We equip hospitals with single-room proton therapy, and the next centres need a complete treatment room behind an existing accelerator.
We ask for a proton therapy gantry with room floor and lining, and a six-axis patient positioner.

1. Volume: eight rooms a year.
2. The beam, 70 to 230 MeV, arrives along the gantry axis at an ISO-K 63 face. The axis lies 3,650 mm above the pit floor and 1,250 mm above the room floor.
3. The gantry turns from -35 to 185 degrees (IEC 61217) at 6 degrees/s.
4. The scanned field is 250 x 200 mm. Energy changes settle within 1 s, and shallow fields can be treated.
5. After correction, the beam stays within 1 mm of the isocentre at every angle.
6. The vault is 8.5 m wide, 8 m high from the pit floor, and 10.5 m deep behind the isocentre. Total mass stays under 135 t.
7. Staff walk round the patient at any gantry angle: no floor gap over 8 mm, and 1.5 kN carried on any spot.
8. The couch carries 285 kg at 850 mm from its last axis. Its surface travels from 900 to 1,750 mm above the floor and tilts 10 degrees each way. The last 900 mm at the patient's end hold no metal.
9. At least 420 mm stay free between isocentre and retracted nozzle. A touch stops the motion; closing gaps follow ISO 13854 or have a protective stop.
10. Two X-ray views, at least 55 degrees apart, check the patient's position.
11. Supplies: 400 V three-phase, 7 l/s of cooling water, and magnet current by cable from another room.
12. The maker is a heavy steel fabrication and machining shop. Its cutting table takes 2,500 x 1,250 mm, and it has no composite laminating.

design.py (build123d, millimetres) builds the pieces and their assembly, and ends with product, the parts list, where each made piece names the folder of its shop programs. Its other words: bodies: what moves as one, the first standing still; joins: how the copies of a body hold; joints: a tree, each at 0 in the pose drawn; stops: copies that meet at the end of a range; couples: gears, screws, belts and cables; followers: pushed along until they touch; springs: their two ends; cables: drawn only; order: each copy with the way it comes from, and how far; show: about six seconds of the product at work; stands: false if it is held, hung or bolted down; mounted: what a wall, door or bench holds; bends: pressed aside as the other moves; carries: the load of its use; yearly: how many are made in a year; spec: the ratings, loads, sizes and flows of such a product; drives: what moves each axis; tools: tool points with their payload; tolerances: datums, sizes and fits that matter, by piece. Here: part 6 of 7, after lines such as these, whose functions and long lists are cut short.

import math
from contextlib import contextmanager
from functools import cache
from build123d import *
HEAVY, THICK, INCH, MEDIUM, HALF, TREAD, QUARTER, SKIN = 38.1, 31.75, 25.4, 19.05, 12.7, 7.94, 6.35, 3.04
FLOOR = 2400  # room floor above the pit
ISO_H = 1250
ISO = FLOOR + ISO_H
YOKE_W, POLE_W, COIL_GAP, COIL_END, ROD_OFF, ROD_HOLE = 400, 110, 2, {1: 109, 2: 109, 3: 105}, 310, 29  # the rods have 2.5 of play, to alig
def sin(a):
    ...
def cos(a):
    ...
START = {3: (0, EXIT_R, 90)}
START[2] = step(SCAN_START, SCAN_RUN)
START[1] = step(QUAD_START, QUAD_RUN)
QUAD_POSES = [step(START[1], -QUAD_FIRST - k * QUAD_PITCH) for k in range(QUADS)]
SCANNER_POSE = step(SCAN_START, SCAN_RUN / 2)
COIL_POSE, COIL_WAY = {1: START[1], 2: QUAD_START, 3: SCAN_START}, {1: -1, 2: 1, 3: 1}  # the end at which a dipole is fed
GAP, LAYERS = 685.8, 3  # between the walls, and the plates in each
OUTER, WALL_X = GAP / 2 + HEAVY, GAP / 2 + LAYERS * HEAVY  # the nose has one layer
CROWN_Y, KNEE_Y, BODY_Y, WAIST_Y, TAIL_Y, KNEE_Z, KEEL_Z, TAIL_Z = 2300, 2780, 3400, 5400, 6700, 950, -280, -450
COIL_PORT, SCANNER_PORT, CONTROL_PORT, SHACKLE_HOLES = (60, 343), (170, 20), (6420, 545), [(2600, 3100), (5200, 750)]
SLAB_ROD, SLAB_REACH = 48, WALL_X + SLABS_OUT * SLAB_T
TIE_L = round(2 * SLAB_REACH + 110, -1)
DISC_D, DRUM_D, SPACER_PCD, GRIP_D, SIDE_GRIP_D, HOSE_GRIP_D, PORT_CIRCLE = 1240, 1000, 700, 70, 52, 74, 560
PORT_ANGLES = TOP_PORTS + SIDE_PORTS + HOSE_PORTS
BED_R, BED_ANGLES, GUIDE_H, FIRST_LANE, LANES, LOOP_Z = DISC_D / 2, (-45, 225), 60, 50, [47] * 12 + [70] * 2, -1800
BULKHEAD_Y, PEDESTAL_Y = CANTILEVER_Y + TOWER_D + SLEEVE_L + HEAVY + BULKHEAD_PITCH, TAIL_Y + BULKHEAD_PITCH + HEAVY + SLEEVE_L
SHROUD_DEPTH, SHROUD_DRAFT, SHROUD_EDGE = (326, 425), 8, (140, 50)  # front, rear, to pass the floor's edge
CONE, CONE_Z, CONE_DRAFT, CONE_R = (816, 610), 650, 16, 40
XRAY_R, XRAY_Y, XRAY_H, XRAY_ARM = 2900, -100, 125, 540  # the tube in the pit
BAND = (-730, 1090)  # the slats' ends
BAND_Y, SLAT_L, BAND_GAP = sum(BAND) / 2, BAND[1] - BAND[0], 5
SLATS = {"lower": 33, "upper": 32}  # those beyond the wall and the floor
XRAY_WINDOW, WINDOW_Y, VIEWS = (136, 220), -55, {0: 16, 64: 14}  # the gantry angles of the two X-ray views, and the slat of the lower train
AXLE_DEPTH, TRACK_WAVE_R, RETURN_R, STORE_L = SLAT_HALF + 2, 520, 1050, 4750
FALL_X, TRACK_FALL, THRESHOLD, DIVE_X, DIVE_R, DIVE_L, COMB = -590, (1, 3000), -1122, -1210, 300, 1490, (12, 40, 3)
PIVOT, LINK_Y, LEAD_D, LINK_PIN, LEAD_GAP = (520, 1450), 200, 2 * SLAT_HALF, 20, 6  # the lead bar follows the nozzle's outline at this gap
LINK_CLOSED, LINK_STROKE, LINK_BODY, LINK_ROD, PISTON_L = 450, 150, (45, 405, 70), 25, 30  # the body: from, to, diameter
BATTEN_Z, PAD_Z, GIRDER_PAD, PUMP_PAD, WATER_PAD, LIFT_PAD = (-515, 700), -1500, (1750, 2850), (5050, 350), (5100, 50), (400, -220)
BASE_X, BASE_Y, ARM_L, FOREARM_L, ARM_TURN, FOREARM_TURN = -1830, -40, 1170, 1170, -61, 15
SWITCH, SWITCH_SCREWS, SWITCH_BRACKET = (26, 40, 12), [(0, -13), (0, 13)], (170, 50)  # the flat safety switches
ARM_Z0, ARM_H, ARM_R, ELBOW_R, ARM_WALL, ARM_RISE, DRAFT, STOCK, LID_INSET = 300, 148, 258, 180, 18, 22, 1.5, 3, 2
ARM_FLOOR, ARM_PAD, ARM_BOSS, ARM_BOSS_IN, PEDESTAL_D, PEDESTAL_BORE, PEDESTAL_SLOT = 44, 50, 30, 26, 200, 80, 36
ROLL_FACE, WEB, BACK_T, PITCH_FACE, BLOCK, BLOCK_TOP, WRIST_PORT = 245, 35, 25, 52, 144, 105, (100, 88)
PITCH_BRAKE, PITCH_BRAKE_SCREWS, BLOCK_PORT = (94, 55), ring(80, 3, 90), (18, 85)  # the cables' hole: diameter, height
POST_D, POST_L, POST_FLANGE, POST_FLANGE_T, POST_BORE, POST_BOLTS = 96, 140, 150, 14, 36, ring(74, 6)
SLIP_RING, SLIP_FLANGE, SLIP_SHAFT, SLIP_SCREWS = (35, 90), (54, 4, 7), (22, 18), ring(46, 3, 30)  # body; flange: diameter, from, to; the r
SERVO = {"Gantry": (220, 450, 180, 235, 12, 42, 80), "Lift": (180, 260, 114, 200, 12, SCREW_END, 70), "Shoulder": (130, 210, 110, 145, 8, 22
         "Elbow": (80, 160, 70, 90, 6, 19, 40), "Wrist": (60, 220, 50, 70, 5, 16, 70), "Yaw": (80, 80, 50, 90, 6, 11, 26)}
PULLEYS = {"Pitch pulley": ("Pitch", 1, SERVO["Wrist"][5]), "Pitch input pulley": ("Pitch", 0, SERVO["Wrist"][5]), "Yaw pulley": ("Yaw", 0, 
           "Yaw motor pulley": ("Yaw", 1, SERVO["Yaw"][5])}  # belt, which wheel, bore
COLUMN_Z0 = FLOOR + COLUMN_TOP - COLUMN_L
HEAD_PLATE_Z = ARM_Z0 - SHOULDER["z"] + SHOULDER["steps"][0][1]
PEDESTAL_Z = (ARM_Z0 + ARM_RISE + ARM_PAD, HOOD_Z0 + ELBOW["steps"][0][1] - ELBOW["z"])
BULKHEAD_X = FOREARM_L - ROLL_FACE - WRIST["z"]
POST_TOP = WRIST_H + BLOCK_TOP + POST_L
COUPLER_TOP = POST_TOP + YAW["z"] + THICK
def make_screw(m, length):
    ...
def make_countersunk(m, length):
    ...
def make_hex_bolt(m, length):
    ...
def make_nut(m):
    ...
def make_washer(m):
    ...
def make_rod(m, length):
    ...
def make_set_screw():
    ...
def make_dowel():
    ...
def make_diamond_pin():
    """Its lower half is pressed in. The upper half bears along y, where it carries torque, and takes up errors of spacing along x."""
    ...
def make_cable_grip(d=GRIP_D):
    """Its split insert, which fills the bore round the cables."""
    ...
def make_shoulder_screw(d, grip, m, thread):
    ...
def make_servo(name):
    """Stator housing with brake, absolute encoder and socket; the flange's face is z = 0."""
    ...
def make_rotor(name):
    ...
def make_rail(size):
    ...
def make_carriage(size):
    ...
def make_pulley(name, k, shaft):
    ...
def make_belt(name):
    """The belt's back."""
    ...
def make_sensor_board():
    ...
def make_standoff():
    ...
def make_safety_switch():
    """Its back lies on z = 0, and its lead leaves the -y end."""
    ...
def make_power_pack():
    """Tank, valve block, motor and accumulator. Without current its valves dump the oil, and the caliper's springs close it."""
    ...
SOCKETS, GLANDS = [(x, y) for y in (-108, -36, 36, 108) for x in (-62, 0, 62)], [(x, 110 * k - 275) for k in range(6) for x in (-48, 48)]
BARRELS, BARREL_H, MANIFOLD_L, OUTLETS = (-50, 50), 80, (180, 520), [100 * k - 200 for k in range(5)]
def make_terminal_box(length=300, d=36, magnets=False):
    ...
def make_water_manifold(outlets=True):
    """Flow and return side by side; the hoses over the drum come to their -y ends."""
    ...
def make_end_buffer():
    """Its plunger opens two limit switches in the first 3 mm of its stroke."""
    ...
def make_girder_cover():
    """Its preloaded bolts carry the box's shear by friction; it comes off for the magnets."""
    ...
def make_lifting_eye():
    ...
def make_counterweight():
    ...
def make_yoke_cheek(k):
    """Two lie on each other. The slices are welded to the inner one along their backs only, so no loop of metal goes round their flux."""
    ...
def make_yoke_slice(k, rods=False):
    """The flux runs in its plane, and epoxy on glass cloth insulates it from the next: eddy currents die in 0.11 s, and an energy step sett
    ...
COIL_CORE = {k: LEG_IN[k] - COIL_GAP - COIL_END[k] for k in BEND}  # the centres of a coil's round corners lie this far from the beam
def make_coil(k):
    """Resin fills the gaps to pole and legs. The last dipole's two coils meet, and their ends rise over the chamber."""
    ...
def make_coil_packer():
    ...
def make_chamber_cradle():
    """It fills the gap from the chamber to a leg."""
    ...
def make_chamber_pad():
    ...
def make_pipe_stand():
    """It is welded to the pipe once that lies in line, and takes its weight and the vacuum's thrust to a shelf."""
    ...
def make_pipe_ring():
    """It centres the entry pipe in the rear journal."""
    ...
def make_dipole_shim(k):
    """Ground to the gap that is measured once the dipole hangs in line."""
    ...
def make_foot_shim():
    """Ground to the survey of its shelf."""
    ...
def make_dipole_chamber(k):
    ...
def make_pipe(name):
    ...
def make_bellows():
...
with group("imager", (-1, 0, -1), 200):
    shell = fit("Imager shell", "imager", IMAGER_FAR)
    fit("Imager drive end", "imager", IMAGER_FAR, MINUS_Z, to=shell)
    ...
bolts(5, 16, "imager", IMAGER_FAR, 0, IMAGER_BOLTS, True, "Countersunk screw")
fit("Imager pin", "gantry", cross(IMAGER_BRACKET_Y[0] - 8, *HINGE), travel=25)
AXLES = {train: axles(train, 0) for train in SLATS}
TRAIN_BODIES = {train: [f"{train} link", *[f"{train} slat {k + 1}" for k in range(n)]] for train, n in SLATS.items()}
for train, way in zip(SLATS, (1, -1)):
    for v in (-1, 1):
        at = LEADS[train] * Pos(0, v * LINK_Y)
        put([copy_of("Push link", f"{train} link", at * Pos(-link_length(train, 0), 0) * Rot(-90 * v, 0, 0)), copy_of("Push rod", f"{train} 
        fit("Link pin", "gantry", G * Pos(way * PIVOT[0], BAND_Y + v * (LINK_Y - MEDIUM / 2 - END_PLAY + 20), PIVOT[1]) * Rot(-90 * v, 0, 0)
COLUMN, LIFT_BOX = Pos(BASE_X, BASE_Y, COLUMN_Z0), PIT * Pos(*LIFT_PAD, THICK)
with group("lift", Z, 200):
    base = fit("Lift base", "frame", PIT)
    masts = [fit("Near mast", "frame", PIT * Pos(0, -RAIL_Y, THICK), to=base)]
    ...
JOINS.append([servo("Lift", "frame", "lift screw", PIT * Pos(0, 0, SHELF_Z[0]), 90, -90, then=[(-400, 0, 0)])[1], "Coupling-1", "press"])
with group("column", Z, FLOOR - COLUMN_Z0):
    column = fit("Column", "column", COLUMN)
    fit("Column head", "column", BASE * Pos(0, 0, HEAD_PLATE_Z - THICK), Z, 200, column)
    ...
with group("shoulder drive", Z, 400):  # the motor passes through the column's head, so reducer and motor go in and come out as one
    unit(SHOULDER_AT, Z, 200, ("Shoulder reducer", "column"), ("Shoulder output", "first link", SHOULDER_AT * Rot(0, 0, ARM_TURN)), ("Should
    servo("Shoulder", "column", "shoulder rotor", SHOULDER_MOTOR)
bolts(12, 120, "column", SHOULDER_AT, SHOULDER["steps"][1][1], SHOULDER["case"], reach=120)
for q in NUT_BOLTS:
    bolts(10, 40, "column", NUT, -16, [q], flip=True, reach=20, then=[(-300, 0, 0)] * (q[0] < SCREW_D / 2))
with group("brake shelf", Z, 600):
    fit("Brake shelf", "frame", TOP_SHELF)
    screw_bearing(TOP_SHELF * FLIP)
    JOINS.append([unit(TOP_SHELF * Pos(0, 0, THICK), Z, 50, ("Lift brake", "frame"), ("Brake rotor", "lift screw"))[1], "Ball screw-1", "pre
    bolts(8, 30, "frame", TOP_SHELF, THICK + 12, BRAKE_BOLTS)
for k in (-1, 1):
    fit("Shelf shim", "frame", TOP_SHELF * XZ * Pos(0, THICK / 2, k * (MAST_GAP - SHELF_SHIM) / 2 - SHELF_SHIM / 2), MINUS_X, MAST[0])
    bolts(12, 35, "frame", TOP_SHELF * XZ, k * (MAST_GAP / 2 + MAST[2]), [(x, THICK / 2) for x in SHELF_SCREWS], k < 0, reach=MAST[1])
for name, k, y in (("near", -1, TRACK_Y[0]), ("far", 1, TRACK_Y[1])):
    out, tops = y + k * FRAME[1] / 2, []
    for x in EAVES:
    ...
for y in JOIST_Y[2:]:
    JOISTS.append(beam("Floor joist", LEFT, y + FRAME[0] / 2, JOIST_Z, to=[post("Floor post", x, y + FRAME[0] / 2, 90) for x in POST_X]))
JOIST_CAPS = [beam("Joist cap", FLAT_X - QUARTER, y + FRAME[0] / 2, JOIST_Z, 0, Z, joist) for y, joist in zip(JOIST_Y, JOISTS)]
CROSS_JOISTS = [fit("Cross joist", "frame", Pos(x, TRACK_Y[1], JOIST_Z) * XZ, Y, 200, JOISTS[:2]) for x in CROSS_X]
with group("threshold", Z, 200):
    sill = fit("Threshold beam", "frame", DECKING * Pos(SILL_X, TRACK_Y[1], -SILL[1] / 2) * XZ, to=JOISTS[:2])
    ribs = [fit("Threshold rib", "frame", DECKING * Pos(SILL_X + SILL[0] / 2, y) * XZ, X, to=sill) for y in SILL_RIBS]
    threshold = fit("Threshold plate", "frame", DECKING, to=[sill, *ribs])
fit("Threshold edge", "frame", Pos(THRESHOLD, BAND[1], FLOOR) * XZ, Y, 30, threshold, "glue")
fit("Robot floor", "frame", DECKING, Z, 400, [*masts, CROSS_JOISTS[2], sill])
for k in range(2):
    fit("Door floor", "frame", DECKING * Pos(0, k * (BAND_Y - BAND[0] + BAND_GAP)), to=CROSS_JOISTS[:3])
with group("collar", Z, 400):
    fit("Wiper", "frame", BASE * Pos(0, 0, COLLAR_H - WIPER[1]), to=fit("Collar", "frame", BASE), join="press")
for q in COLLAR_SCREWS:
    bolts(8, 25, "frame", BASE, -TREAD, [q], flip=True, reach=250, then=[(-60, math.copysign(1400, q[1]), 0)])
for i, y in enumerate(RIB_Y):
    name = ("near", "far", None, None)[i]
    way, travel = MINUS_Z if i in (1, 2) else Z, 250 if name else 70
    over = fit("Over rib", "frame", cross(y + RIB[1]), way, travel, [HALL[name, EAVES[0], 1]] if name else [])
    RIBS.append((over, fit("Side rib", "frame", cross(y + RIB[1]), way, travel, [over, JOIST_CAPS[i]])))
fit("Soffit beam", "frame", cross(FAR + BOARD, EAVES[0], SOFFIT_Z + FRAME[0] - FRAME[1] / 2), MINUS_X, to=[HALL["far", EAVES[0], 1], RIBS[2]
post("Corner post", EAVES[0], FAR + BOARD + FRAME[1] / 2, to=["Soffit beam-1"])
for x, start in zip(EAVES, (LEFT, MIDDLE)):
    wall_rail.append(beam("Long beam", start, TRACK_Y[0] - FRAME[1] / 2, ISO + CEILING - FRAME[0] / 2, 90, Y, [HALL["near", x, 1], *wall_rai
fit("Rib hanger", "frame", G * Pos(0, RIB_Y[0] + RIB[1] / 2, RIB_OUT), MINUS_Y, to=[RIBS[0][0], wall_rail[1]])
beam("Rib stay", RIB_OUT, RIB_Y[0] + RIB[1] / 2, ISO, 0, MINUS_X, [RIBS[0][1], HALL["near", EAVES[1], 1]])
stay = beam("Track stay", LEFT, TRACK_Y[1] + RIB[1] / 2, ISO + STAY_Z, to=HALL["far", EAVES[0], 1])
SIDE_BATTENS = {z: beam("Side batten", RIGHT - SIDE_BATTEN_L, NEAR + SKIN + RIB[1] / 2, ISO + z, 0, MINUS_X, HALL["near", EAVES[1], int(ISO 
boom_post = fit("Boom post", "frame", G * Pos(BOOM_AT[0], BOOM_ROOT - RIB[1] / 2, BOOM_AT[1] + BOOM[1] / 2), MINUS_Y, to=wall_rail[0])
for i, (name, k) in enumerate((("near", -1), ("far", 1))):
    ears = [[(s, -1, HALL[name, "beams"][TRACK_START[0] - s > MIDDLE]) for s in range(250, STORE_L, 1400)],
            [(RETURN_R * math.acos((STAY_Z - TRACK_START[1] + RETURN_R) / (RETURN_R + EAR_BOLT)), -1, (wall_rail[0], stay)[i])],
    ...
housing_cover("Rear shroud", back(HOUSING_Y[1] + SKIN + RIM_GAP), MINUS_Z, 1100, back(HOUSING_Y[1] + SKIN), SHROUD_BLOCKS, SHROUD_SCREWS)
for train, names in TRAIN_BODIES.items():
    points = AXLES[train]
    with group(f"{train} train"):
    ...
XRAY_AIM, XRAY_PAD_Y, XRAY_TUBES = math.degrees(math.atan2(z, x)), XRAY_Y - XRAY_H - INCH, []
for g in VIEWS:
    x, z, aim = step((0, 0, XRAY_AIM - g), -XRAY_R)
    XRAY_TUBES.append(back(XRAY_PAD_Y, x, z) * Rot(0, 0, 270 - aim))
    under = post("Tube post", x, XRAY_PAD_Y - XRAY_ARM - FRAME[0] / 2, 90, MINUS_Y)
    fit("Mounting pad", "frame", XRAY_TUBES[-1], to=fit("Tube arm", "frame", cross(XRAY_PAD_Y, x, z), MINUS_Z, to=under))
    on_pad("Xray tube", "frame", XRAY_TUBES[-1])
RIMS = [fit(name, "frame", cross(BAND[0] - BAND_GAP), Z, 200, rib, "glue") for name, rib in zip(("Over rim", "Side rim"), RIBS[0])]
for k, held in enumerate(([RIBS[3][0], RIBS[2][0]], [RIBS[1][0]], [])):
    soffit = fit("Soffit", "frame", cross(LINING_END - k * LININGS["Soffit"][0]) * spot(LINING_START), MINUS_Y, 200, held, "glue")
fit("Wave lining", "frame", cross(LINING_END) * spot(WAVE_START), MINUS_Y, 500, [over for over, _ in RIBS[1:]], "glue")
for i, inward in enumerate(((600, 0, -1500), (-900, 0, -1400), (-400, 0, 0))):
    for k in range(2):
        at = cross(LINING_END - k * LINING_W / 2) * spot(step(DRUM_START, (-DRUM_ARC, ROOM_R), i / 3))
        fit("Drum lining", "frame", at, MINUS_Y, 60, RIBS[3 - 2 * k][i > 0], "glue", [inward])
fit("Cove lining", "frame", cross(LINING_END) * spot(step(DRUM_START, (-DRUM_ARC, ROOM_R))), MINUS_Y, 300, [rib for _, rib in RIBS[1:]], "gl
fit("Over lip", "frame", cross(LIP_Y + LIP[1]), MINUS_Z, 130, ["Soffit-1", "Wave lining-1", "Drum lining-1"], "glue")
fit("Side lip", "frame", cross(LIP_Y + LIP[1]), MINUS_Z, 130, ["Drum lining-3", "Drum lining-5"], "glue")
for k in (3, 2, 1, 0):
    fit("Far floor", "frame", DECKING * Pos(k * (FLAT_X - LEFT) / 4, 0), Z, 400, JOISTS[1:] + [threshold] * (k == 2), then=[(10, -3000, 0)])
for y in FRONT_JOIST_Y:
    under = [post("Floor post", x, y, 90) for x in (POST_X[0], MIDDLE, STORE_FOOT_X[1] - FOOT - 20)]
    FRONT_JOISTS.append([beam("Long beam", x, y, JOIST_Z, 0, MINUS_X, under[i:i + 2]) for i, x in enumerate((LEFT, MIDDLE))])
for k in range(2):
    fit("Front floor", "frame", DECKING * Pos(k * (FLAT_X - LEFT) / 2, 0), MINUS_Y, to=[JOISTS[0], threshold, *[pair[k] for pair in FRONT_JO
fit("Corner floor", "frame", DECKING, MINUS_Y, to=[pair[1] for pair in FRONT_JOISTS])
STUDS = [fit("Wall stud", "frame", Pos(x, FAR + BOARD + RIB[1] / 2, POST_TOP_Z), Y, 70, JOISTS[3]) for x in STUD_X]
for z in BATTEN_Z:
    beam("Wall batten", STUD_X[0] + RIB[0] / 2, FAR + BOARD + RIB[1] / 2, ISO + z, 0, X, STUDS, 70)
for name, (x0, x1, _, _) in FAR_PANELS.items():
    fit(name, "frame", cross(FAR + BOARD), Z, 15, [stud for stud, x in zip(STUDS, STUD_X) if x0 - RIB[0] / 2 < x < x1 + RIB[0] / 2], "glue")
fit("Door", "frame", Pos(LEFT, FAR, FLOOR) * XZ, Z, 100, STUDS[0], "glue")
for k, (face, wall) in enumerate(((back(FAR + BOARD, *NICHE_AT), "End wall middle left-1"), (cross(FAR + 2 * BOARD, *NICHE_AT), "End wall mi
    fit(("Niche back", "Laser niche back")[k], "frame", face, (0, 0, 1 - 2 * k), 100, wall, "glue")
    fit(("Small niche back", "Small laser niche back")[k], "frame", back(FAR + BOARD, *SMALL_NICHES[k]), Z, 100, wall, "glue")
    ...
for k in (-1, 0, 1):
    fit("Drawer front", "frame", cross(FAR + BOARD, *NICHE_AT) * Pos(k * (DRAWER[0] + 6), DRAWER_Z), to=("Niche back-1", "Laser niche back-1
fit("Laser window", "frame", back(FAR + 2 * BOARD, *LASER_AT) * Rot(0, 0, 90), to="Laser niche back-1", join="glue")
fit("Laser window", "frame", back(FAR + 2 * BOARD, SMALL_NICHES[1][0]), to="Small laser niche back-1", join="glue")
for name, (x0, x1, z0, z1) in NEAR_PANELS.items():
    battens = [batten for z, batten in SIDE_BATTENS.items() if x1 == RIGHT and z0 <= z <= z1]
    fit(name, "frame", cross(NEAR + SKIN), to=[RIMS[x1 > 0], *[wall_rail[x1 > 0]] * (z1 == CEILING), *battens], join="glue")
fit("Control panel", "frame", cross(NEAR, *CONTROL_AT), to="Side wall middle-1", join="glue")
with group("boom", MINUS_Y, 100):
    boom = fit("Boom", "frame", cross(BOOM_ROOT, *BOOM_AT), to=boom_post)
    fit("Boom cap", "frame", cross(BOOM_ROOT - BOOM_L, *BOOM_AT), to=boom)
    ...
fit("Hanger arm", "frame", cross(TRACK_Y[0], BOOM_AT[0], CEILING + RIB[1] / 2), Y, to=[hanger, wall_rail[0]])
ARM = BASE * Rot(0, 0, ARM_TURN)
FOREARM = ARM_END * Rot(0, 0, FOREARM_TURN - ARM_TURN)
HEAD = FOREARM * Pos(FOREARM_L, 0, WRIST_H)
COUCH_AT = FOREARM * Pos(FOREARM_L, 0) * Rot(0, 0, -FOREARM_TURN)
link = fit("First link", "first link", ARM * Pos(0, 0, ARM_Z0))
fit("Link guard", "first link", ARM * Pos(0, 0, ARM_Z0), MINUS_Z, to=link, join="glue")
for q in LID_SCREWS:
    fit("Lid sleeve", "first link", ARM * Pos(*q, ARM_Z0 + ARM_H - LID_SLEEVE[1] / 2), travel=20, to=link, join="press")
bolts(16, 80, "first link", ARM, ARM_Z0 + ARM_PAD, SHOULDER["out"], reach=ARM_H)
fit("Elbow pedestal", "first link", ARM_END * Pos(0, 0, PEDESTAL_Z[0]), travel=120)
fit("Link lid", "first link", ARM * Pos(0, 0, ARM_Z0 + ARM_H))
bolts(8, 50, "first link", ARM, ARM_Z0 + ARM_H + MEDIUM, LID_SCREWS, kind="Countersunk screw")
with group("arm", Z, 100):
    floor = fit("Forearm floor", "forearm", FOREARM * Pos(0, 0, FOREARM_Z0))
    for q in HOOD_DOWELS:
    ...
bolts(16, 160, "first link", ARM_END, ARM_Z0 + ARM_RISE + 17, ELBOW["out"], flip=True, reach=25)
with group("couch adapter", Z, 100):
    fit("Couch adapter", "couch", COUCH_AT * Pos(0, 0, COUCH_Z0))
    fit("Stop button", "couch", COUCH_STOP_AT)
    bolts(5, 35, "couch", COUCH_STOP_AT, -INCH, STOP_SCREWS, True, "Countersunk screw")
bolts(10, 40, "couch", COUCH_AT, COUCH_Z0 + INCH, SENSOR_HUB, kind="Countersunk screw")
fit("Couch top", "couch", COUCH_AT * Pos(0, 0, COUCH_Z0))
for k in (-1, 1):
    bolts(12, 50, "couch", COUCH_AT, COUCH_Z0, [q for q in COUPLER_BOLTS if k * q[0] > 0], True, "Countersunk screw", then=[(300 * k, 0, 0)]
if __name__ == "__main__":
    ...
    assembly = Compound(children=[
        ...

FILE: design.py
        *[at * make_screw(16, 30) for at in AT["Screw M16x30"]],  # Screw M16x30
        *[at * make_terminal_box(680, 70, True) for at in AT["Magnet box"]],  # Magnet box
        *[at * make_water_manifold(False) for at in AT["Water inlet"]],  # Water inlet
        *[at * make_power_pack() for at in AT["Power pack"]],  # Power pack

        *[at * make_end_buffer() for at in AT["End buffer"]],  # End buffer
        *[at * make_water_manifold() for at in AT["Water manifold"]],  # Water manifold
        *[at * make_vacuum_pump() for at in AT["Vacuum pump"]],  # Vacuum pump
        *[at * make_cable_grip() for at in AT["Cable grip"]],  # Cable grip
        *[at * make_cable_grip(SIDE_GRIP_D) for at in AT["Side grip"]],  # Side grip
        *[at * make_cable_grip(HOSE_GRIP_D) for at in AT["Hose grip"]],  # Hose grip
        *[at * make_yoke_cheek(1) for at in AT["Dipole 1 cheek"]],  # Dipole 1 cheek
        *[at * make_yoke_slice(1) for at in AT["Dipole 1 slice"]],  # Dipole 1 slice
        *[at * make_yoke_slice(1, True) for at in AT["Dipole 1 rod slice"]],  # Dipole 1 rod slice
        *[at * make_lifting_eye() for at in AT["Lifting eye"]],  # Lifting eye
        *[at * make_coil(1) for at in AT["Dipole 1 coil"]],  # Dipole 1 coil
        *[at * make_coil_packer() for at in AT["Coil packer"]],  # Coil packer
        *[at * make_dipole_chamber(1) for at in AT["Dipole 1 chamber"]],  # Dipole 1 chamber
        *[at * make_chamber_cradle() for at in AT["Chamber cradle"]],  # Chamber cradle
        *[at * make_dipole_shim(1) for at in AT["Dipole shim"]],  # Dipole shim
        *[at * make_rod(24, 990) for at in AT["Rod M24x990"]],  # Rod M24x990
        *[at * make_washer(24) for at in AT["Washer M24"]],  # Washer M24
        *[at * make_nut(24) for at in AT["Nut M24"]],  # Nut M24
        *[at * make_yoke_cheek(2) for at in AT["Dipole 2 cheek"]],  # Dipole 2 cheek
        *[at * make_yoke_slice(2) for at in AT["Dipole 2 slice"]],  # Dipole 2 slice
        *[at * make_yoke_slice(2, True) for at in AT["Dipole 2 rod slice"]],  # Dipole 2 rod slice
        *[at * make_coil(2) for at in AT["Dipole 2 coil"]],  # Dipole 2 coil
        *[at * make_dipole_chamber(2) for at in AT["Dipole 2 chamber"]],  # Dipole 2 chamber
        *[at * make_yoke_cheek(3) for at in AT["Dipole 3 cheek"]],  # Dipole 3 cheek
        *[at * make_yoke_slice(3) for at in AT["Dipole 3 slice"]],  # Dipole 3 slice
        *[at * make_yoke_slice(3, True) for at in AT["Dipole 3 rod slice"]],  # Dipole 3 rod slice
        *[at * make_chamber_pad() for at in AT["Chamber pad"]],  # Chamber pad
        *[at * make_coil(3) for at in AT["Dipole 3 coil"]],  # Dipole 3 coil
        *[at * make_dipole_chamber(3) for at in AT["Dipole 3 chamber"]],  # Dipole 3 chamber
        *[at * make_window_frame() for at in AT["Window frame"]],  # Window frame
        *[at * make_beam_window() for at in AT["Beam window"]],  # Beam window
        *[at * make_chamber_lid() for at in AT["Chamber lid"]],  # Chamber lid
        *[at * make_dipole_shim(3) for at in AT["Dipole packer"]],  # Dipole packer
        *[at * make_rod(24, 840) for at in AT["Rod M24x840"]],  # Rod M24x840
        *[at * make_foot_shim() for at in AT["Foot shim"]],  # Foot shim
        *[at * make_slit_box() for at in AT["Slit box"]],  # Slit box
        *[at * make_pipe("Quadrupole pipe") for at in AT["Quadrupole pipe"]],  # Quadrupole pipe
        *[at * make_quadrupole() for at in AT["Quadrupole"]],  # Quadrupole
        *[at * make_quadrupole_coils() for at in AT["Quadrupole coils"]],  # Quadrupole coils
        *[at * make_bellows() for at in AT["Bellows"]],  # Bellows
        *[at * make_pipe("Slit pipe") for at in AT["Slit pipe"]],  # Slit pipe
        *[at * make_pump_port() for at in AT["Pump port"]],  # Pump port
        *[at * make_pipe_stand() for at in AT["Pipe stand"]],  # Pipe stand
        *[at * make_screw(10, 50) for at in AT["Screw M10x50"]],  # Screw M10x50
        *[at * make_screw(20, 65) for at in AT["Screw M20x65"]],  # Screw M20x65
        *[at * make_pipe("Scanner pipe") for at in AT["Scanner pipe"]],  # Scanner pipe
        *[at * make_scanner() for at in AT["Scanner"]],  # Scanner
        *[at * make_scanner_coils() for at in AT["Scanner coils"]],  # Scanner coils
        *[at * make_hex_bolt(20, 65) for at in AT["Bolt M20x65"]],  # Bolt M20x65
        *[at * make_pipe("Entry pipe") for at in AT["Entry pipe"]],  # Entry pipe
        *[at * make_pipe_ring() for at in AT["Pipe ring"]],  # Pipe ring
        *[at * make_entry_flange() for at in AT["Entry flange"]],  # Entry flange
        *[at * make_screw(8, 25) for at in AT["Screw M8x25"]],  # Screw M8x25
        *[at * make_entry_window() for at in AT["Entry window"]],  # Entry window
        *[at * make_girder_cover() for at in AT["Girder cover"]],  # Girder cover
        *[at * make_hex_bolt(24, 70) for at in AT["Bolt M24x70"]],  # Bolt M24x70
        *[at * make_rod(SLAB_ROD, TIE_L) for at in AT["Tie rod"]],  # Tie rod
        *[at * make_counterweight() for at in AT["Counterweight"]],  # Counterweight
        *[at * make_nut(SLAB_ROD) for at in AT["Tie nut"]],  # Tie nut
        *[at * make_nozzle_deck() for at in AT["Nozzle deck"]],  # Nozzle deck
        *[at * make_snout_guide() for at in AT["Snout guide"]],  # Snout guide
        *[at * make_rail(20) for at in AT["Snout rail"]],  # Snout rail
        *[at * make_screw(5, 20) for at in AT["Screw M5x20"]],  # Screw M5x20
        *[at * make_dose_chamber() for at in AT["Dose chamber"]],  # Dose chamber
        *[at * make_screw(6, 120) for at in AT["Screw M6x120"]],  # Screw M6x120
        *[at * make_snout_actuator() for at in AT["Snout actuator"]],  # Snout actuator
        *[at * make_snout_rod() for at in AT["Snout rod"]],  # Snout rod
        *[at * make_standoff() for at in AT["Standoff"]],  # Standoff
        *[at * make_sensor_board() for at in AT["Sensor board"]],  # Sensor board
        *[at * make_screw(3, 8) for at in AT["Screw M3x8"]],  # Screw M3x8
        *[at * make_screw(10, 35) for at in AT["Screw M10x35"]],  # Screw M10x35
        *[at * make_carriage(20) for at in AT["Snout carriage"]],  # Snout carriage
        *[at * make_snout_post() for at in AT["Snout post"]],  # Snout post
        *[at * make_snout_face() for at in AT["Snout face"]],  # Snout face
        *[at * make_touch_guard() for at in AT["Touch guard"]],  # Touch guard
        *[at * make_snout_sleeve() for at in AT["Snout sleeve"]],  # Snout sleeve
        *[at * make_snout_back() for at in AT["Snout back"]],  # Snout back
        *[at * make_guard_skirt() for at in AT["Guard skirt"]],  # Guard skirt
        *[at * make_guard_window() for at in AT["Guard window"]],  # Guard window
        *[at * make_guard_pin() for at in AT["Guard pin"]],  # Guard pin
        *[at * make_guard_spring() for at in AT["Guard spring"]],  # Guard spring
        *[at * make_shifter_holder() for at in AT["Shifter holder"]],  # Shifter holder
        *[at * make_ball_plunger() for at in AT["Ball plunger"]],  # Ball plunger
        *[at * make_plunger_ball() for at in AT["Plunger ball"]],  # Plunger ball
        *[at * make_screw(5, 25) for at in AT["Screw M5x25"]],  # Screw M5x25
        *[at * make_safety_switch() for at in AT["Shifter switch"]],  # Shifter switch
        *[at * make_screw(4, 30) for at in AT["Screw M4x30"]],  # Screw M4x30
        *[at * make_coded_magnet() for at in AT["Coded magnet"]],  # Coded magnet
        *[at * make_countersunk(6, 20) for at in AT["Countersunk screw M6x20"]],  # Countersunk screw M6x20
        *[at * make_range_shifter() for at in AT["Range shifter"]],  # Range shifter
        *[at * make_housing_floor() for at in AT["Housing floor"]],  # Housing floor
        *[at * make_flank(1) for at in AT["Right flank"]],  # Right flank
        *[at * make_flank(-1) for at in AT["Left flank"]],  # Left flank
        *[at * make_housing_end(False) for at in AT["Housing front"]],  # Housing front
        *[at * make_screw(8, 20) for at in AT["Screw M8x20"]],  # Screw M8x20
        *[at * make_handle_pad() for at in AT["Handle pad"]],  # Handle pad
        *[at * make_housing_end(True) for at in AT["Housing rear"]],  # Housing rear
        *[at * make_screw(8, 16) for at in AT["Screw M8x16"]],  # Screw M8x16
        *[at * make_nozzle_handle() for at in AT["Nozzle handle"]],  # Nozzle handle
        *[at * make_handle_cap() for at in AT["Handle cap"]],  # Handle cap
        *[at * make_shroud(False) for at in AT["Front shroud"]],  # Front shroud
        *[at * make_cover_block(SHROUD_DRAFT) for at in AT["Shroud block"]],  # Shroud block
        *[at * make_screw(6, 25) for at in AT["Screw M6x25"]],  # Screw M6x25
        *[at * make_shroud(True) for at in AT["Rear shroud"]],  # Rear shroud
        *[at * make_nozzle_cone() for at in AT["Nozzle cone"]],  # Nozzle cone
        *[at * make_cover_block(CONE_DRAFT) for at in AT["Cone block"]],  # Cone block
        *[at * make_stop_button() for at in AT["Stop button"]],  # Stop button
        *[at * make_screw(5, 12) for at in AT["Screw M5x12"]],  # Screw M5x12
        *[at * make_imager_drive() for at in AT["Imager drive"]],  # Imager drive
        *[at * make_imager_output() for at in AT["Imager output"]],  # Imager output
        *[at * make_imager_shell() for at in AT["Imager shell"]],  # Imager shell
        *[at * make_imager_end(True) for at in AT["Imager drive end"]],  # Imager drive end
        *[at * make_imager_end(False) for at in AT["Imager pivot end"]],  # Imager pivot end
        *[at * make_detector() for at in AT["Detector"]],  # Detector
        *[at * make_countersunk(5, 16) for at in AT["Countersunk screw M5x16"]],  # Countersunk screw M5x16
        *[at * make_shoulder_screw(10, 8, 8, 12) for at in AT["Imager pin"]],  # Imager pin
        *[at * make_lead_bar() for at in AT["Lead bar"]],  # Lead bar
        *[at * make_corner_filler(False) for at in AT["Front filler"]],  # Front filler
        *[at * make_corner_filler(True) for at in AT["Rear filler"]],  # Rear filler
        *[at * make_push_link() for at in AT["Push link"]],  # Push link
        *[at * make_push_rod() for at in AT["Push rod"]],  # Push rod
        *[at * make_shoulder_screw(LINK_PIN, 20, 16, 18) for at in AT["Link pin"]],  # Link pin
        *[at * make_slat(lead=True) for at in AT["Lead slat"]],  # Lead slat
        *[at * make_slat() for at in AT["Slat"]],  # Slat
        *[at * make_slat_port() for at in AT["Slat port"]],  # Slat port
        *[at * make_slat(BAND_Y - WINDOW_Y) for at in AT["Window slat"]],  # Window slat
        *[at * make_track_roller() for at in AT["Track roller"]],  # Track roller
        *[at * make_lift_base() for at in AT["Lift base"]],  # Lift base
        *[at * make_mast(-1) for at in AT["Near mast"]],  # Near mast
        *[at * make_lift_shelf(0) for at in AT["Motor shelf"]],  # Motor shelf
        *[at * make_lift_shelf(1) for at in AT["Bearing shelf"]],  # Bearing shelf
        *[at * make_mast(1) for at in AT["Far mast"]],  # Far mast
        *[at * make_rail_pad() for at in AT["Rail pad"]],  # Rail pad
        *[at * make_switch_bracket() for at in AT["Switch bracket"]],  # Switch bracket
        *[at * make_safety_switch() for at in AT["Safety switch"]],  # Safety switch
        *[at * make_screw(4, 12) for at in AT["Screw M4x12"]],  # Screw M4x12
        *[at * make_rail(45) for at in AT["Lift rail"]],  # Lift rail
        *[at * make_screw(12, 40) for at in AT["Screw M12x40"]],  # Screw M12x40
        *[at * make_screw_bearing() for at in AT["Screw bearing"]],  # Screw bearing
        *[at * make_screw_bearing_ring() for at in AT["Screw bearing ring"]],  # Screw bearing ring
        *[at * make_screw(12, 45) for at in AT["Screw M12x45"]],  # Screw M12x45
        *[at * make_buffer() for at in AT["Buffer"]],  # Buffer
        *[at * make_ball_screw() for at in AT["Ball screw"]],  # Ball screw
        *[at * make_ball_nut() for at in AT["Ball nut"]],  # Ball nut
        *[at * make_coupling() for at in AT["Coupling"]],  # Coupling
        *[at * make_servo("Lift") for at in AT["Lift motor"]],  # Lift motor
        *[at * make_rotor("Lift") for at in AT["Lift rotor"]],  # Lift rotor
        *[at * make_column() for at in AT["Column"]],  # Column
        *[at * make_column_head() for at in AT["Column head"]],  # Column head
        *[at * make_column_yoke() for at in AT["Column yoke"]],  # Column yoke
        *[at * make_saddle() for at in AT["Saddle"]],  # Saddle
        *[at * make_nut_bracket() for at in AT["Nut bracket"]],  # Nut bracket
        *[at * make_bracket_gusset() for at in AT["Bracket gusset"]],  # Bracket gusset
        *[at * make_carriage(45) for at in AT["Lift carriage"]],  # Lift carriage
        *[at * make_cable_bar() for at in AT["Cable bar"]],  # Cable bar
        *[at * make_reducer("Shoulder") for at in AT["Shoulder reducer"]],  # Shoulder reducer
        *[at * make_reducer_output("Shoulder") for at in AT["Shoulder output"]],  # Shoulder output
        *[at * make_reducer_input("Shoulder") for at in AT["Shoulder input"]],  # Shoulder input
        *[at * make_servo("Shoulder") for at in AT["Shoulder motor"]],  # Shoulder motor
        *[at * make_rotor("Shoulder") for at in AT["Shoulder rotor"]],  # Shoulder rotor
        *[at * make_screw(8, 30) for at in AT["Screw M8x30"]],  # Screw M8x30
        *[at * make_screw(12, 120) for at in AT["Screw M12x120"]],  # Screw M12x120
        *[at * make_screw(10, 40) for at in AT["Screw M10x40"]],  # Screw M10x40
        *[at * make_lift_shelf(2) for at in AT["Brake shelf"]],  # Brake shelf
        *[at * make_lift_brake() for at in AT["Lift brake"]],  # Lift brake
        *[at * make_brake_rotor() for at in AT["Brake rotor"]],  # Brake rotor
        *[at * make_shelf_shim() for at in AT["Shelf shim"]],  # Shelf shim
        *[at * make_screw(12, 35) for at in AT["Screw M12x35"]],  # Screw M12x35
        *[at * make_track("Store track") for at in AT["Store track"]],  # Store track
        *[at * make_track("Return track", -1) for at in AT["Return track near"]],  # Return track near
        *[at * make_track("Drum track", -1) for at in AT["Drum track near"]],  # Drum track near
        *[at * make_track("Floor track", -1) for at in AT["Floor track near"]],  # Floor track near
        *[at * make_track("Return track", 1) for at in AT["Return track far"]],  # Return track far
        *[at * make_track("Drum track", 1) for at in AT["Drum track far"]],  # Drum track far
        *[at * make_track("Floor track", 1) for at in AT["Floor track far"]],  # Floor track far
        *[at * make_track_ear() for at in AT["Track ear"]],  # Track ear
        *[at * make_track_pad() for at in AT["Track pad"]],  # Track pad
        *[at * make_flange_bolt() for at in AT["Flange bolt"]],  # Flange bolt
        *[at * make_post_foot() for at in AT["Post foot"]],  # Post foot
        *[at * make_section("Hall post") for at in AT["Hall post"]],  # Hall post
        *[at * make_section("Hall beam") for at in AT["Hall beam"]],  # Hall beam
        *[at * make_section("Track foot") for at in AT["Track foot"]],  # Track foot
        *[at * make_section("Floor post") for at in AT["Floor post"]],  # Floor post
        *[at * make_section("Floor joist") for at in AT["Floor joist"]],  # Floor joist
        *[at * make_joist_cap() for at in AT["Joist cap"]],  # Joist cap
        *[at * make_section("Cross joist") for at in AT["Cross joist"]],  # Cross joist
        *[at * make_section("Threshold beam") for at in AT["Threshold beam"]],  # Threshold beam
        *[at * make_threshold_rib() for at in AT["Threshold rib"]],  # Threshold rib
        *[at * make_floor_plate("Threshold plate") for at in AT["Threshold plate"]],  # Threshold plate
        *[at * make_threshold_edge() for at in AT["Threshold edge"]],  # Threshold edge
        *[at * make_floor_plate("Robot floor") for at in AT["Robot floor"]],  # Robot floor
        *[at * make_floor_plate("Door floor") for at in AT["Door floor"]],  # Door floor
        *[at * make_collar() for at in AT["Collar"]],  # Collar
        *[at * make_wiper() for at in AT["Wiper"]],  # Wiper
        *[at * make_rib(True) for at in AT["Over rib"]],  # Over rib
        *[at * make_rib(False) for at in AT["Side rib"]],  # Side rib
        *[at * make_section("Soffit beam") for at in AT["Soffit beam"]],  # Soffit beam
        *[at * make_section("Corner post") for at in AT["Corner post"]],  # Corner post
        *[at * make_section("Long beam") for at in AT["Long beam"]],  # Long beam
        *[at * make_section("Rib hanger") for at in AT["Rib hanger"]],  # Rib hanger
        *[at * make_section("Rib stay") for at in AT["Rib stay"]],  # Rib stay

        *[at * make_section("Track stay") for at in AT["Track stay"]],  # Track stay
        *[at * make_section("Side batten") for at in AT["Side batten"]],  # Side batten
        *[at * make_section("Boom post") for at in AT["Boom post"]],  # Boom post
        *[at * make_section("Tube post") for at in AT["Tube post"]],  # Tube post
        *[at * make_section("Tube arm") for at in AT["Tube arm"]],  # Tube arm
        *[at * make_xray_tube() for at in AT["Xray tube"]],  # Xray tube
        *[at * make_rim(True) for at in AT["Over rim"]],  # Over rim
        *[at * make_rim(False) for at in AT["Side rim"]],  # Side rim
        *[at * make_lining("Soffit") for at in AT["Soffit"]],  # Soffit
        *[at * make_lining("Wave lining") for at in AT["Wave lining"]],  # Wave lining
        *[at * make_lining("Drum lining") for at in AT["Drum lining"]],  # Drum lining
        *[at * make_lining("Cove lining") for at in AT["Cove lining"]],  # Cove lining
        *[at * make_lip(True) for at in AT["Over lip"]],  # Over lip
        *[at * make_lip(False) for at in AT["Side lip"]],  # Side lip
        *[at * make_floor_plate("Far floor") for at in AT["Far floor"]],  # Far floor
        *[at * make_floor_plate("Front floor") for at in AT["Front floor"]],  # Front floor
        *[at * make_floor_plate("Corner floor") for at in AT["Corner floor"]],  # Corner floor
        *[at * make_section("Wall stud") for at in AT["Wall stud"]],  # Wall stud
        *[at * make_section("Wall batten") for at in AT["Wall batten"]],  # Wall batten
        *[at * make_far_panel("End wall bottom left") for at in AT["End wall bottom left"]],  # End wall bottom left
        *[at * make_far_panel("End wall middle left") for at in AT["End wall middle left"]],  # End wall middle left
        *[at * make_far_panel("End wall top left") for at in AT["End wall top left"]],  # End wall top left
        *[at * make_far_panel("End wall bottom right") for at in AT["End wall bottom right"]],  # End wall bottom right
        *[at * make_far_panel("End wall middle right") for at in AT["End wall middle right"]],  # End wall middle right
        *[at * make_far_panel("End wall top right") for at in AT["End wall top right"]],  # End wall top right
        *[at * make_far_panel("Door head panel") for at in AT["Door head panel"]],  # Door head panel
        *[at * make_door() for at in AT["Door"]],  # Door
        *[at * make_niche_back() for at in AT["Niche back"]],  # Niche back
        *[at * make_small_niche_back() for at in AT["Small niche back"]],  # Small niche back
        *[at * make_skirting() for at in AT["Skirting"]],  # Skirting
        *[at * make_display() for at in AT["Display"]],  # Display
        *[at * make_screw(6, 30) for at in AT["Screw M6x30"]],  # Screw M6x30
        *[at * make_niche_back(True) for at in AT["Laser niche back"]],  # Laser niche back
        *[at * make_small_niche_back(True) for at in AT["Small laser niche back"]],  # Small laser niche back
        *[at * make_drawer_front() for at in AT["Drawer front"]],  # Drawer front
        *[at * make_laser_window() for at in AT["Laser window"]],  # Laser window
        *[at * make_near_panel("Soffit wall left") for at in AT["Soffit wall left"]],  # Soffit wall left
        *[at * make_near_panel("Soffit wall middle") for at in AT["Soffit wall middle"]],  # Soffit wall middle
        *[at * make_near_panel("Arch wall") for at in AT["Arch wall"]],  # Arch wall
        *[at * make_near_panel("Side wall bottom") for at in AT["Side wall bottom"]],  # Side wall bottom
        *[at * make_near_panel("Side wall middle") for at in AT["Side wall middle"]],  # Side wall middle
        *[at * make_near_panel("Side wall top") for at in AT["Side wall top"]],  # Side wall top
        *[at * make_control_panel() for at in AT["Control panel"]],  # Control panel
        *[at * make_boom() for at in AT["Boom"]],  # Boom
        *[at * make_boom_cap() for at in AT["Boom cap"]],  # Boom cap
        *[at * make_hanger() for at in AT["Hanger"]],  # Hanger
        *[at * make_dome_housing() for at in AT["Dome housing"]],  # Dome housing
        *[at * make_dome() for at in AT["Dome"]],  # Dome
        *[at * make_room_monitor() for at in AT["Room monitor"]],  # Room monitor
        *[at * make_section("Hanger arm") for at in AT["Hanger arm"]],  # Hanger arm
        *[at * make_first_link() for at in AT["First link"]],  # First link
        *[at * make_link_guard() for at in AT["Link guard"]],  # Link guard
        *[at * make_lid_sleeve() for at in AT["Lid sleeve"]],  # Lid sleeve
        *[at * make_screw(16, 80) for at in AT["Screw M16x80"]],  # Screw M16x80
        *[at * make_elbow_pedestal() for at in AT["Elbow pedestal"]],  # Elbow pedestal
        *[at * make_link_lid() for at in AT["Link lid"]],  # Link lid
        *[at * make_countersunk(8, 50) for at in AT["Countersunk screw M8x50"]],  # Countersunk screw M8x50
        *[at * make_forearm_floor() for at in AT["Forearm floor"]],  # Forearm floor
        *[at * make_reducer("Elbow") for at in AT["Elbow reducer"]],  # Elbow reducer
        *[at * make_reducer_output("Elbow") for at in AT["Elbow output"]],  # Elbow output
        *[at * make_reducer_input("Elbow") for at in AT["Elbow input"]],  # Elbow input
        *[at * make_screw(10, 100) for at in AT["Screw M10x100"]],  # Screw M10x100
        *[at * make_servo("Elbow") for at in AT["Elbow motor"]],  # Elbow motor
        *[at * make_rotor("Elbow") for at in AT["Elbow rotor"]],  # Elbow rotor
        *[at * make_roll_bulkhead() for at in AT["Roll bulkhead"]],  # Roll bulkhead
        *[at * make_knee() for at in AT["Knee"]],  # Knee
        *[at * make_screw(12, 30) for at in AT["Screw M12x30"]],  # Screw M12x30
        *[at * make_screw(12, 55) for at in AT["Screw M12x55"]],  # Screw M12x55
        *[at * make_reducer("Wrist") for at in AT["Wrist reducer"]],  # Wrist reducer
        *[at * make_reducer_output("Wrist") for at in AT["Wrist output"]],  # Wrist output
        *[at * make_reducer_input("Wrist") for at in AT["Wrist input"]],  # Wrist input
        *[at * make_screw(8, 60) for at in AT["Screw M8x60"]],  # Screw M8x60
        *[at * make_servo("Wrist") for at in AT["Wrist motor"]],  # Wrist motor
        *[at * make_rotor("Wrist") for at in AT["Wrist rotor"]],  # Wrist rotor
        *[at * make_forearm_hood() for at in AT["Forearm hood"]],  # Forearm hood
        *[at * make_head_back() for at in AT["Head back"]],  # Head back
        *[at * make_dowel() for at in AT["Dowel"]],  # Dowel
        *[at * make_diamond_pin() for at in AT["Diamond pin"]],  # Diamond pin
        *[at * make_pitch_cheek() for at in AT["Pitch cheek"]],  # Pitch cheek
        *[at * make_reducer_input("Wrist", True) for at in AT["Pitch input"]],  # Pitch input
        *[at * make_motor_plate() for at in AT["Motor plate"]],  # Motor plate
        *[at * make_screw(5, 16) for at in AT["Screw M5x16"]],  # Screw M5x16
        *[at * make_pulley(*PULLEYS["Pitch pulley"]) for at in AT["Pitch pulley"]],  # Pitch pulley
        *[at * make_set_screw() for at in AT["Set screw"]],  # Set screw
        *[at * make_pulley(*PULLEYS["Pitch input pulley"]) for at in AT["Pitch input pulley"]],  # Pitch input pulley
        *[at * make_belt("Pitch") for at in AT["Pitch belt"]],  # Pitch belt
        *[at * make_pitch_block() for at in AT["Pitch block"]],  # Pitch block
        *[at * make_pitch_brake() for at in AT["Pitch brake"]],  # Pitch brake
        *[at * make_pitch_brake_rotor() for at in AT["Pitch brake rotor"]],  # Pitch brake rotor
        *[at * make_screw(5, 45) for at in AT["Screw M5x45"]],  # Screw M5x45
        *[at * make_head_cover() for at in AT["Head cover"]],  # Head cover
        *[at * make_wrist_post() for at in AT["Wrist post"]],  # Wrist post
        *[at * make_wrist_gaiter() for at in AT["Wrist gaiter"]],  # Wrist gaiter
        *[at * make_gaiter_clamp() for at in AT["Gaiter clamp"]],  # Gaiter clamp
        *[at * make_slip_ring() for at in AT["Slip ring"]],  # Slip ring
        *[at * make_slip_rotor() for at in AT["Slip rotor"]],  # Slip rotor
        *[at * make_guard_tube() for at in AT["Guard tube"]],  # Guard tube
        *[at * make_tube_flange() for at in AT["Tube flange"]],  # Tube flange
        *[at * make_countersunk(4, 12) for at in AT["Countersunk screw M4x12"]],  # Countersunk screw M4x12
        *[at * make_screw(12, 150) for at in AT["Screw M12x150"]],  # Screw M12x150
        *[at * make_coupler_plate() for at in AT["Coupler plate"]],  # Coupler plate
        *[at * make_reducer("Yaw") for at in AT["Yaw reducer"]],  # Yaw reducer
        *[at * make_reducer_output("Yaw") for at in AT["Yaw output"]],  # Yaw output
        *[at * make_reducer_input("Yaw", True) for at in AT["Yaw input"]],  # Yaw input
        *[at * make_pulley(*PULLEYS["Yaw pulley"]) for at in AT["Yaw pulley"]],  # Yaw pulley
        *[at * make_servo("Yaw") for at in AT["Yaw motor"]],  # Yaw motor
        *[at * make_rotor("Yaw") for at in AT["Yaw rotor"]],  # Yaw rotor
        *[at * make_pulley(*PULLEYS["Yaw motor pulley"]) for at in AT["Yaw motor pulley"]],  # Yaw motor pulley
        *[at * make_nut_bar() for at in AT["Nut bar"]],  # Nut bar
        *[at * make_screw(6, 50) for at in AT["Screw M6x50"]],  # Screw M6x50
        *[at * make_belt("Yaw") for at in AT["Yaw belt"]],  # Yaw belt
        *[at * make_force_sensor() for at in AT["Force sensor"]],  # Force sensor
        *[at * make_coupler_cover() for at in AT["Coupler cover"]],  # Coupler cover
        *[at * make_screw(16, 160) for at in AT["Screw M16x160"]],  # Screw M16x160
        *[at * make_couch_adapter() for at in AT["Couch adapter"]],  # Couch adapter
        *[at * make_countersunk(5, 35) for at in AT["Countersunk screw M5x35"]],  # Countersunk screw M5x35
        *[at * make_countersunk(10, 40) for at in AT["Countersunk screw M10x40"]],  # Countersunk screw M10x40
        *[at * make_couch_top() for at in AT["Couch top"]],  # Couch top
        *[at * make_countersunk(12, 50) for at in AT["Countersunk screw M12x50"]],  # Countersunk screw M12x50
    ])


def joint(name, on, at, axis=Z, span=None, moves=None, kind="hinge", **more):
    return {"name": name, "type": kind, "on": on, "moves": moves or name, "at": point(at, 0, 0, 0), "axis": direction(at, axis), **({"range": list(span)} if span else {}), **more}


def geared(follows, drive, ratio, *between):
    return {"follows": follows, "drive": drive, "ratio": ratio, "between": list(between), "unit": True}


def belted(follows, drive, belt, *between):
    return {"follows": follows, "drive": drive, "between": list(between), "belt": belt}


def drive(name, by, rated, peak, speed):
    return {"joint": name, "by": by, "rated": rated, "peak": peak, "speed": speed, "brake": True}


def motor(name, k=1):
    return [f"{name} motor-{k}", f"{name} rotor-{k}"]


FOLDS = {train: folds(train, 0) for train in SLATS}
LEAD_SPANS = {"lower": [(-1, 74), (-85, 23)], "upper": [(-50, 35), (-1, 81)]}  # of the push link and the first slat, from their places
SLAT_FOLD = (-43, 19)  # what the other hinges allow, toward the tread positive


def chain_joints():
    for train, names in TRAIN_BODIES.items():
        k, bar, drawn = 1 if train == "lower" else -1, f"{train} bar", link_length(train, 0)
        for i, (name, on, (x, z)) in enumerate(zip(names, ["gantry", bar, *names[1:]], AXLES[train])):
            span = LEAD_SPANS[train][i] if i < 2 else sorted(k * a - FOLDS[train][i] for a in SLAT_FOLD)
            yield joint(name, on, G * Pos(x, BAND_Y, z), Y, [round(a, 2) for a in span], limp=True)
            if i == 0:
                along = G * Pos(x, BAND_Y + LINK_Y, z) * Rot(0, -headings(AXLES[train])[0], 0) * Pos(LINK_BODY[1], 0)
                yield joint(bar, name, along, X, [round(v - drawn, 3) for v in (LINK_CLOSED, LINK_CLOSED + LINK_STROKE)], kind="slide")


def floor_pose(gantry):
    """Where the two trains lie in their tracks."""
    pose = {name: round(a - b, 5) for train in SLATS for name, a, b in zip(TRAIN_BODIES[train], folds(train, gantry), FOLDS[train])}
    return pose | {f"{train} bar": round(link_length(train, gantry) - link_length(train, 0), 4) for train in SLATS}


def turn_gantry(start, end, seconds, pitch=2):
    """The gantry turns, and the two trains follow."""
    steps = math.ceil(abs(end - start) / pitch)
    for k in range(1, steps + 1):
        g = round(start + (end - start) * k / steps, 2)
        yield {"move": {"gantry": g, **floor_pose(g)}, "seconds": round(seconds / steps, 3), "steady": True}


def via(body, at, *points):
    """Points (x, y, z, direction) of a cable, in the axes of at."""
    return [[body, point(at, *q[:3]), direction(at, tuple(Vector(q[3]).normalized()))] for q in points]


def socket(body, box, k, way=Z, places=SOCKETS):
    return via(body, box, (*places[k], INCH + 150, way))


def plug(body, name, k=1):
    square, length = SERVO[name][:2]
    return via(body, AT[f"{name} motor"][k - 1], (0, 0.48 * square, -0.9 * length, MINUS_Y))


def cable(d, *parts, finish="black rubber"):
    return {"d": d, "finish": finish, "through": [q for part in parts for q in part]}


def backward(points):
    return [[body, at, [-v for v in way]] for body, at, way in points[::-1]]


def arm_lane(k, a, b):
    """From the lift's box, in a loop through the pit, up the column and through both hollow reducers; a and b keep the cables side by side."""
    slot = PEDESTAL_Z[0] + PEDESTAL_SLOT / 2 - b
    return [*socket("frame", LIFT_BOX, k), *via("frame", Pos(BASE_X + 12 * k, BASE_Y, 0), (-40, -50, 400, Y), (20, 500, 150, Y), (60, 850, 330, Z)),
            *via("column", ARM, (b, a, COLUMN_Z0 - FLOOR - 50, Z), (b, a, COLUMN_Z0 - FLOOR + 50, Z), (b, a, HEAD_PLATE_Z - 60, Z)),
            *via("first link", ARM, (b, a, ARM_Z0 + ARM_PAD, Z), (70, a, ARM_Z0 + 110 - b, X), (ARM_L - 200, a, slot, X), (ARM_L - 45, a, slot, X), (ARM_L + b, a, slot + 45 + b, Z)),
            *via("forearm", FOREARM, (b, a, 600, Z))]


def past_elbow(a, b):
    return via("forearm", FOREARM, (b, 50 + a, 665, (0.3, 1, 0.6)), (110, 105 + a, 690 - b, X))


def through_roll(a, b):
    y, z = WRIST_PORT[0] + a, WRIST_PORT[1] + b
    return via("forearm", HEAD, (BULKHEAD_X - FOREARM_L - 60, y, z + 4, X), (BULKHEAD_X - FOREARM_L + WEB, y, z + 4, X)) + via("head", HEAD, (BACK_T - ROLL_FACE, y, z, X))


def up_post(a, b):
    z = BLOCK_PORT[1] + b
    return via("head", HEAD, (-110, 120 - b, z + 5, X)) + via("post", HEAD, (a, 75, z, MINUS_Y), (a, 22 + b, z, MINUS_Y), (a, b, BLOCK_TOP + SLIP_FLANGE[1], Z))


def from_slip_ring(a, b):
    return via("couch", COUCH_AT * Rot(0, 0, SENSOR_CHANNEL), *[(b, a, z, Z) for z in (POST_TOP - POST_L + SLIP_TOP + SLIP_SHAFT[1], COUPLER_TOP - 6)])


def sensor_channel(a):
    return from_slip_ring(a, 2) + via("couch", COUCH_AT * Rot(0, 0, SENSOR_CHANNEL), (25, a, COUPLER_TOP + 9, X), (100, a, COUPLER_TOP + 9, X))

def over_drum(k, d, a=0, b=0):
    """Lane k: in a hanging loop, round the bed, off its end down to the drum, and on round that to port k. a and b keep the cables of a bundle apart."""
    y, port = FIRST_LANE + sum(LANES[:k]) + (LANES[k] + SKIN) / 2 + a, PORT_ANGLES[k]
    under = y + 35 * (1 - k / len(LANES))
    r, bend = BED_R + d / 2 + 1 + b, min(under, 160)

    def wrap(r, y, start, end):
        n = math.ceil((end - start) / 45)
        return [(r * cos(w), TAIL_Y + HEAVY + y, r * sin(w), (-sin(w), 0, cos(w))) for w in (start + (end - start) * i / n for i in range(n + 1))]
    x, z, lane = PORT_CIRCLE * cos(port) + a, PORT_CIRCLE * sin(port) + b, TAIL_Y + HEAVY + y
    return [*via("frame", G, (-r, lane, LOOP_Z, MINUS_Z), (0, lane, LOOP_Z - r, X), (r, lane, LOOP_Z, Z)),
            *via("gantry", G, *wrap(r, y, 0, BED_ANGLES[1]), *wrap(r - BED_R + DRUM_D / 2, under, BED_ANGLES[1] + 60, 360 + port - math.degrees(bend / PORT_CIRCLE)),
                 (x, TAIL_Y + HEAVY + under - bend, z, MINUS_Y), (x, TAIL_Y - 30, z, MINUS_Y))]


def from_magnet_box(k, d):
    gland = k - (k > CONTROL_LANE)
    return socket("frame", MAGNET_BOX, gland, places=GLANDS) + over_drum(k, d)


def from_signal_box(k, d, a, b):
    """Round the pedestal, over the drum, and out through the girder's left wall."""
    return [*socket("frame", SIGNAL_BOX, k), *via("frame", G, (-680 + a, PEDESTAL_BACK + 150, PAD_Z + b, MINUS_Y), (-680 + a, PEDESTAL_Y - 300, PAD_Z + b, MINUS_Y)), *over_drum(CONTROL_LANE, d, a, b),
            *via("gantry", G, (-GAP / 2 - 60, CONTROL_PORT[0] + a, CONTROL_PORT[1] + b, MINUS_X), (-WALL_X, CONTROL_PORT[0] + a, CONTROL_PORT[1] + b, MINUS_X), (LANE_X[1] + a, 6200, 520 + b, MINUS_Y))]


def along_girder(layer, v, stations, way=MINUS_Y):
    """On cleats outside the left wall, v above the beam; layer picks the inner or outer row."""
    return [q for k in stations for q in via("gantry", on_beam(STATIONS[k]), (LANE_X[layer], 0, v, way))]


def from_manifold(outlet, k):
    """k is 0 for the flow and 1 for the return."""
    x, y = BARRELS[k], OUTLETS[outlet]
    return via("gantry", MANIFOLD, (x, y, INCH + 150, Z), (x - 150 - 50 * k, y, INCH + 300 + 50 * k, MINUS_X))


def coil_top(k, y):
    return COIL_CORE[k] + math.sqrt(COIL_END[k] ** 2 - y ** 2)


def to_coil(k, coil, water=False):
    """In through the wall's port, and down on the end of the left (0) or right (1) coil."""
    y, z, x = COIL_PORT[0] + (25 if water else -25), COIL_PORT[1] + (28 if coil else -28), COIL_X * (2 * coil - 1)
    top, y = coil_top(k, y), y * COIL_WAY[k]
    return via("gantry", on_beam(COIL_POSE[k]), (LANE_X[coil], y + 170 * COIL_WAY[k], z, (0, -COIL_WAY[k], 0)), (-WALL_X + 25, y, z, X), (x - z + top, y, z, X), (x, y, top, MINUS_Z))


def coil_link(k, x, y=35):
    """A bow from one of a dipole's coils to the other."""
    z, y = -coil_top(k, y), y * COIL_WAY[k]
    return via("gantry", on_beam(COIL_POSE[k]), (x, y, z, MINUS_Z), (0, y, z - x, MINUS_X), (-x, y, z, Z))


def to_scanner(layer, y, z):
    return via("gantry", on_beam(SCANNER_POSE), (LANE_X[layer], y + 170, z - 20, MINUS_Y), (-WALL_X + 25, y, z, X), (-170, y, z, X))


def to_quadrupole(i):
    """Inside the girder: over the first dipole, and along a wall to its bus ring."""
    k, z = (-1) ** i, 120 + 45 * (i // 2)
    return [*via("gantry", G, (k * (110 + 85 * (i // 2)), 6190, 640, (0, -1, 0.15))), *via("gantry", on_beam(START[1]), (k * (210 + 45 * (i // 2)), 0, 450 + 20 * (i // 2), (0, -1, -0.5))),
            *[q for pose in QUAD_POSES[:i + 1] for q in via("gantry", on_beam(pose), (300 * k, -40, z, MINUS_Y))],
            *via("gantry", on_beam(QUAD_POSES[i]), (255 * k, BUS_Y - 30, 0.55 * z, (-0.6 * k, -0.35, -0.6)), (BUS_R * k, BUS_Y - 7, 0, (-k, 0.35, -0.45)))]


def bus_ring(i, k, way):
    """A quadrupole's water inlet (-1) or outlet (1)."""
    return via("gantry", on_beam(QUAD_POSES[i]), (15 * k, BUS_Y, BUS_R - 1, way))


def from_girder_box(k):
    """Down the arm to the nose's left side."""
    a = 9 * k - 45
    return socket("gantry", GIRDER_BOX, k) + via("gantry", G, (-690, 1550, 2750 + a, (0, -1, -0.7)), (-WALL_X - 20, 760 + a, 2060, (0.1, -1, -1)), (-OUTER - 35, 510 + a, 1750, MINUS_Z))


def under_nose(a):
    """Across the housing, behind the last dipole."""
    return via("gantry", G, (-OUTER - 35, 560 + a, 1100, MINUS_Z), (-320, 560 + a, 1000, X), (240, 560 + a, 1000, X))


def onto_deck(a):
    return via("gantry", G, (-OUTER - 20, 450 + a, 1080, MINUS_Z), (-OUTER - 10, 400 + a, 975, (0.3, -1, -0.5)), (-310 + a, 290, 945, (0.3, -1, 0)))


def switch_end(i, k):
    """The snout's five switches are chained on one cable."""
    x, y, _ = GUARD_SWITCHES[i]
    return via("snout", SNOUT_FLOOR, (x + k * SWITCH[1] / 2, y, SWITCH[2] / 2, (k, 0, 0)))


def to_imager(a):
    """Out through the flank, beside the imager's bracket."""
    y = IMAGER_BRACKET_Y[1] + HALF + 35 + a
    return via("gantry", G, (-OUTER - 35, y + 90, 1600 + a, (0, -1, -0.6)), (-OUTER - 70, y, 1400, MINUS_Z), (-620, y, 1092, MINUS_X), (-795, y, 1088, MINUS_X))


def to_push_link(k):
    """The links count from the front one on the right."""
    x, rear = (OUTER + 35) * (1 if k < 2 else -1), k % 2
    across = under_nose(10 * k) + via("gantry", G, (x, 560 + 10 * k, 1150, Z)) if k < 2 else []
    near = [(x * 1.1, 550, 1400, Z) if k < 2 else (x * 1.1, 540, 1600, MINUS_Z)] if rear else [(x, 430, 1660, MINUS_Y), (x, -20, 1660, MINUS_Y), (x * 1.15, -170, 1570, (x / 800, 0, -1))]
    return across + via("gantry", G, *near) + via(TRAIN_BODIES["lower" if k < 2 else "upper"][0], AT["Push link"][k], (LINK_BODY[0] + 40, 0, 1.5 * (LINK_BODY[2] - 10), MINUS_Z))


def along_pit(box, k, lane, *points):
    """From a box on the pedestal along the pit's left side."""
    return socket("frame", box, k) + via("frame", Pos(-2800 - 20 * lane, 0, 0), (1900, PEDESTAL_BACK + 450, 900, (-1, 0, -1)), (0, 6500, 10, MINUS_Y), (0, 4200, 10, MINUS_Y)) + via("frame", G, *points)


def to_xray_tube(k):
    x, _, z = point(XRAY_TUBES[k], 0, 0, 0)
    rise = [(0, -860, z - 600, Z)] * (z > 1200)
    return [*socket("frame", SUPPLY_BOX, 1 + k), *via("frame", G, (900, PEDESTAL_BACK + 450, -2750, (0.6, -0.3, -1)), (1150 - 40 * k, PEDESTAL_Y - 300, 10 - ISO, MINUS_Y)),
            *via("frame", Pos(x + 240, 0, 0), (0, 5000, 10, MINUS_Y), (0, -600, 10, MINUS_Y), (0, -860, 270, Z), *rise), *via("frame", XRAY_TUBES[k], (0, 260, -100, Z), (0, 75, INCH + XRAY_H, MINUS_Y))]


def to_threshold():
    """Up the outside of the far track's dive, and through the notch under the edge's lip."""
    y, r, centre = BAND[1] + 21, DIVE_R + 29, -ISO_H - AXLE_DEPTH - DIVE_R - 10
    dive = [(DIVE_X + r * cos(a), y, centre + r * sin(a), (sin(a), 0, -cos(a))) for a in (180, 150, 120, 96)]
    return [(-2800, 1600, 10 - ISO, MINUS_Y), (-2450, y + 260, 10 - ISO, (1, -0.5, 0)), (DIVE_X - r - 120, y, 500 - ISO, Z), *dive,
            (THRESHOLD - 34, y - 11, -ISO_H - 12.5, (1, -0.5, 0.1)), (THRESHOLD - 16, BAND[1] - 1, -ISO_H, (0.6, -0.35, 0.7))]
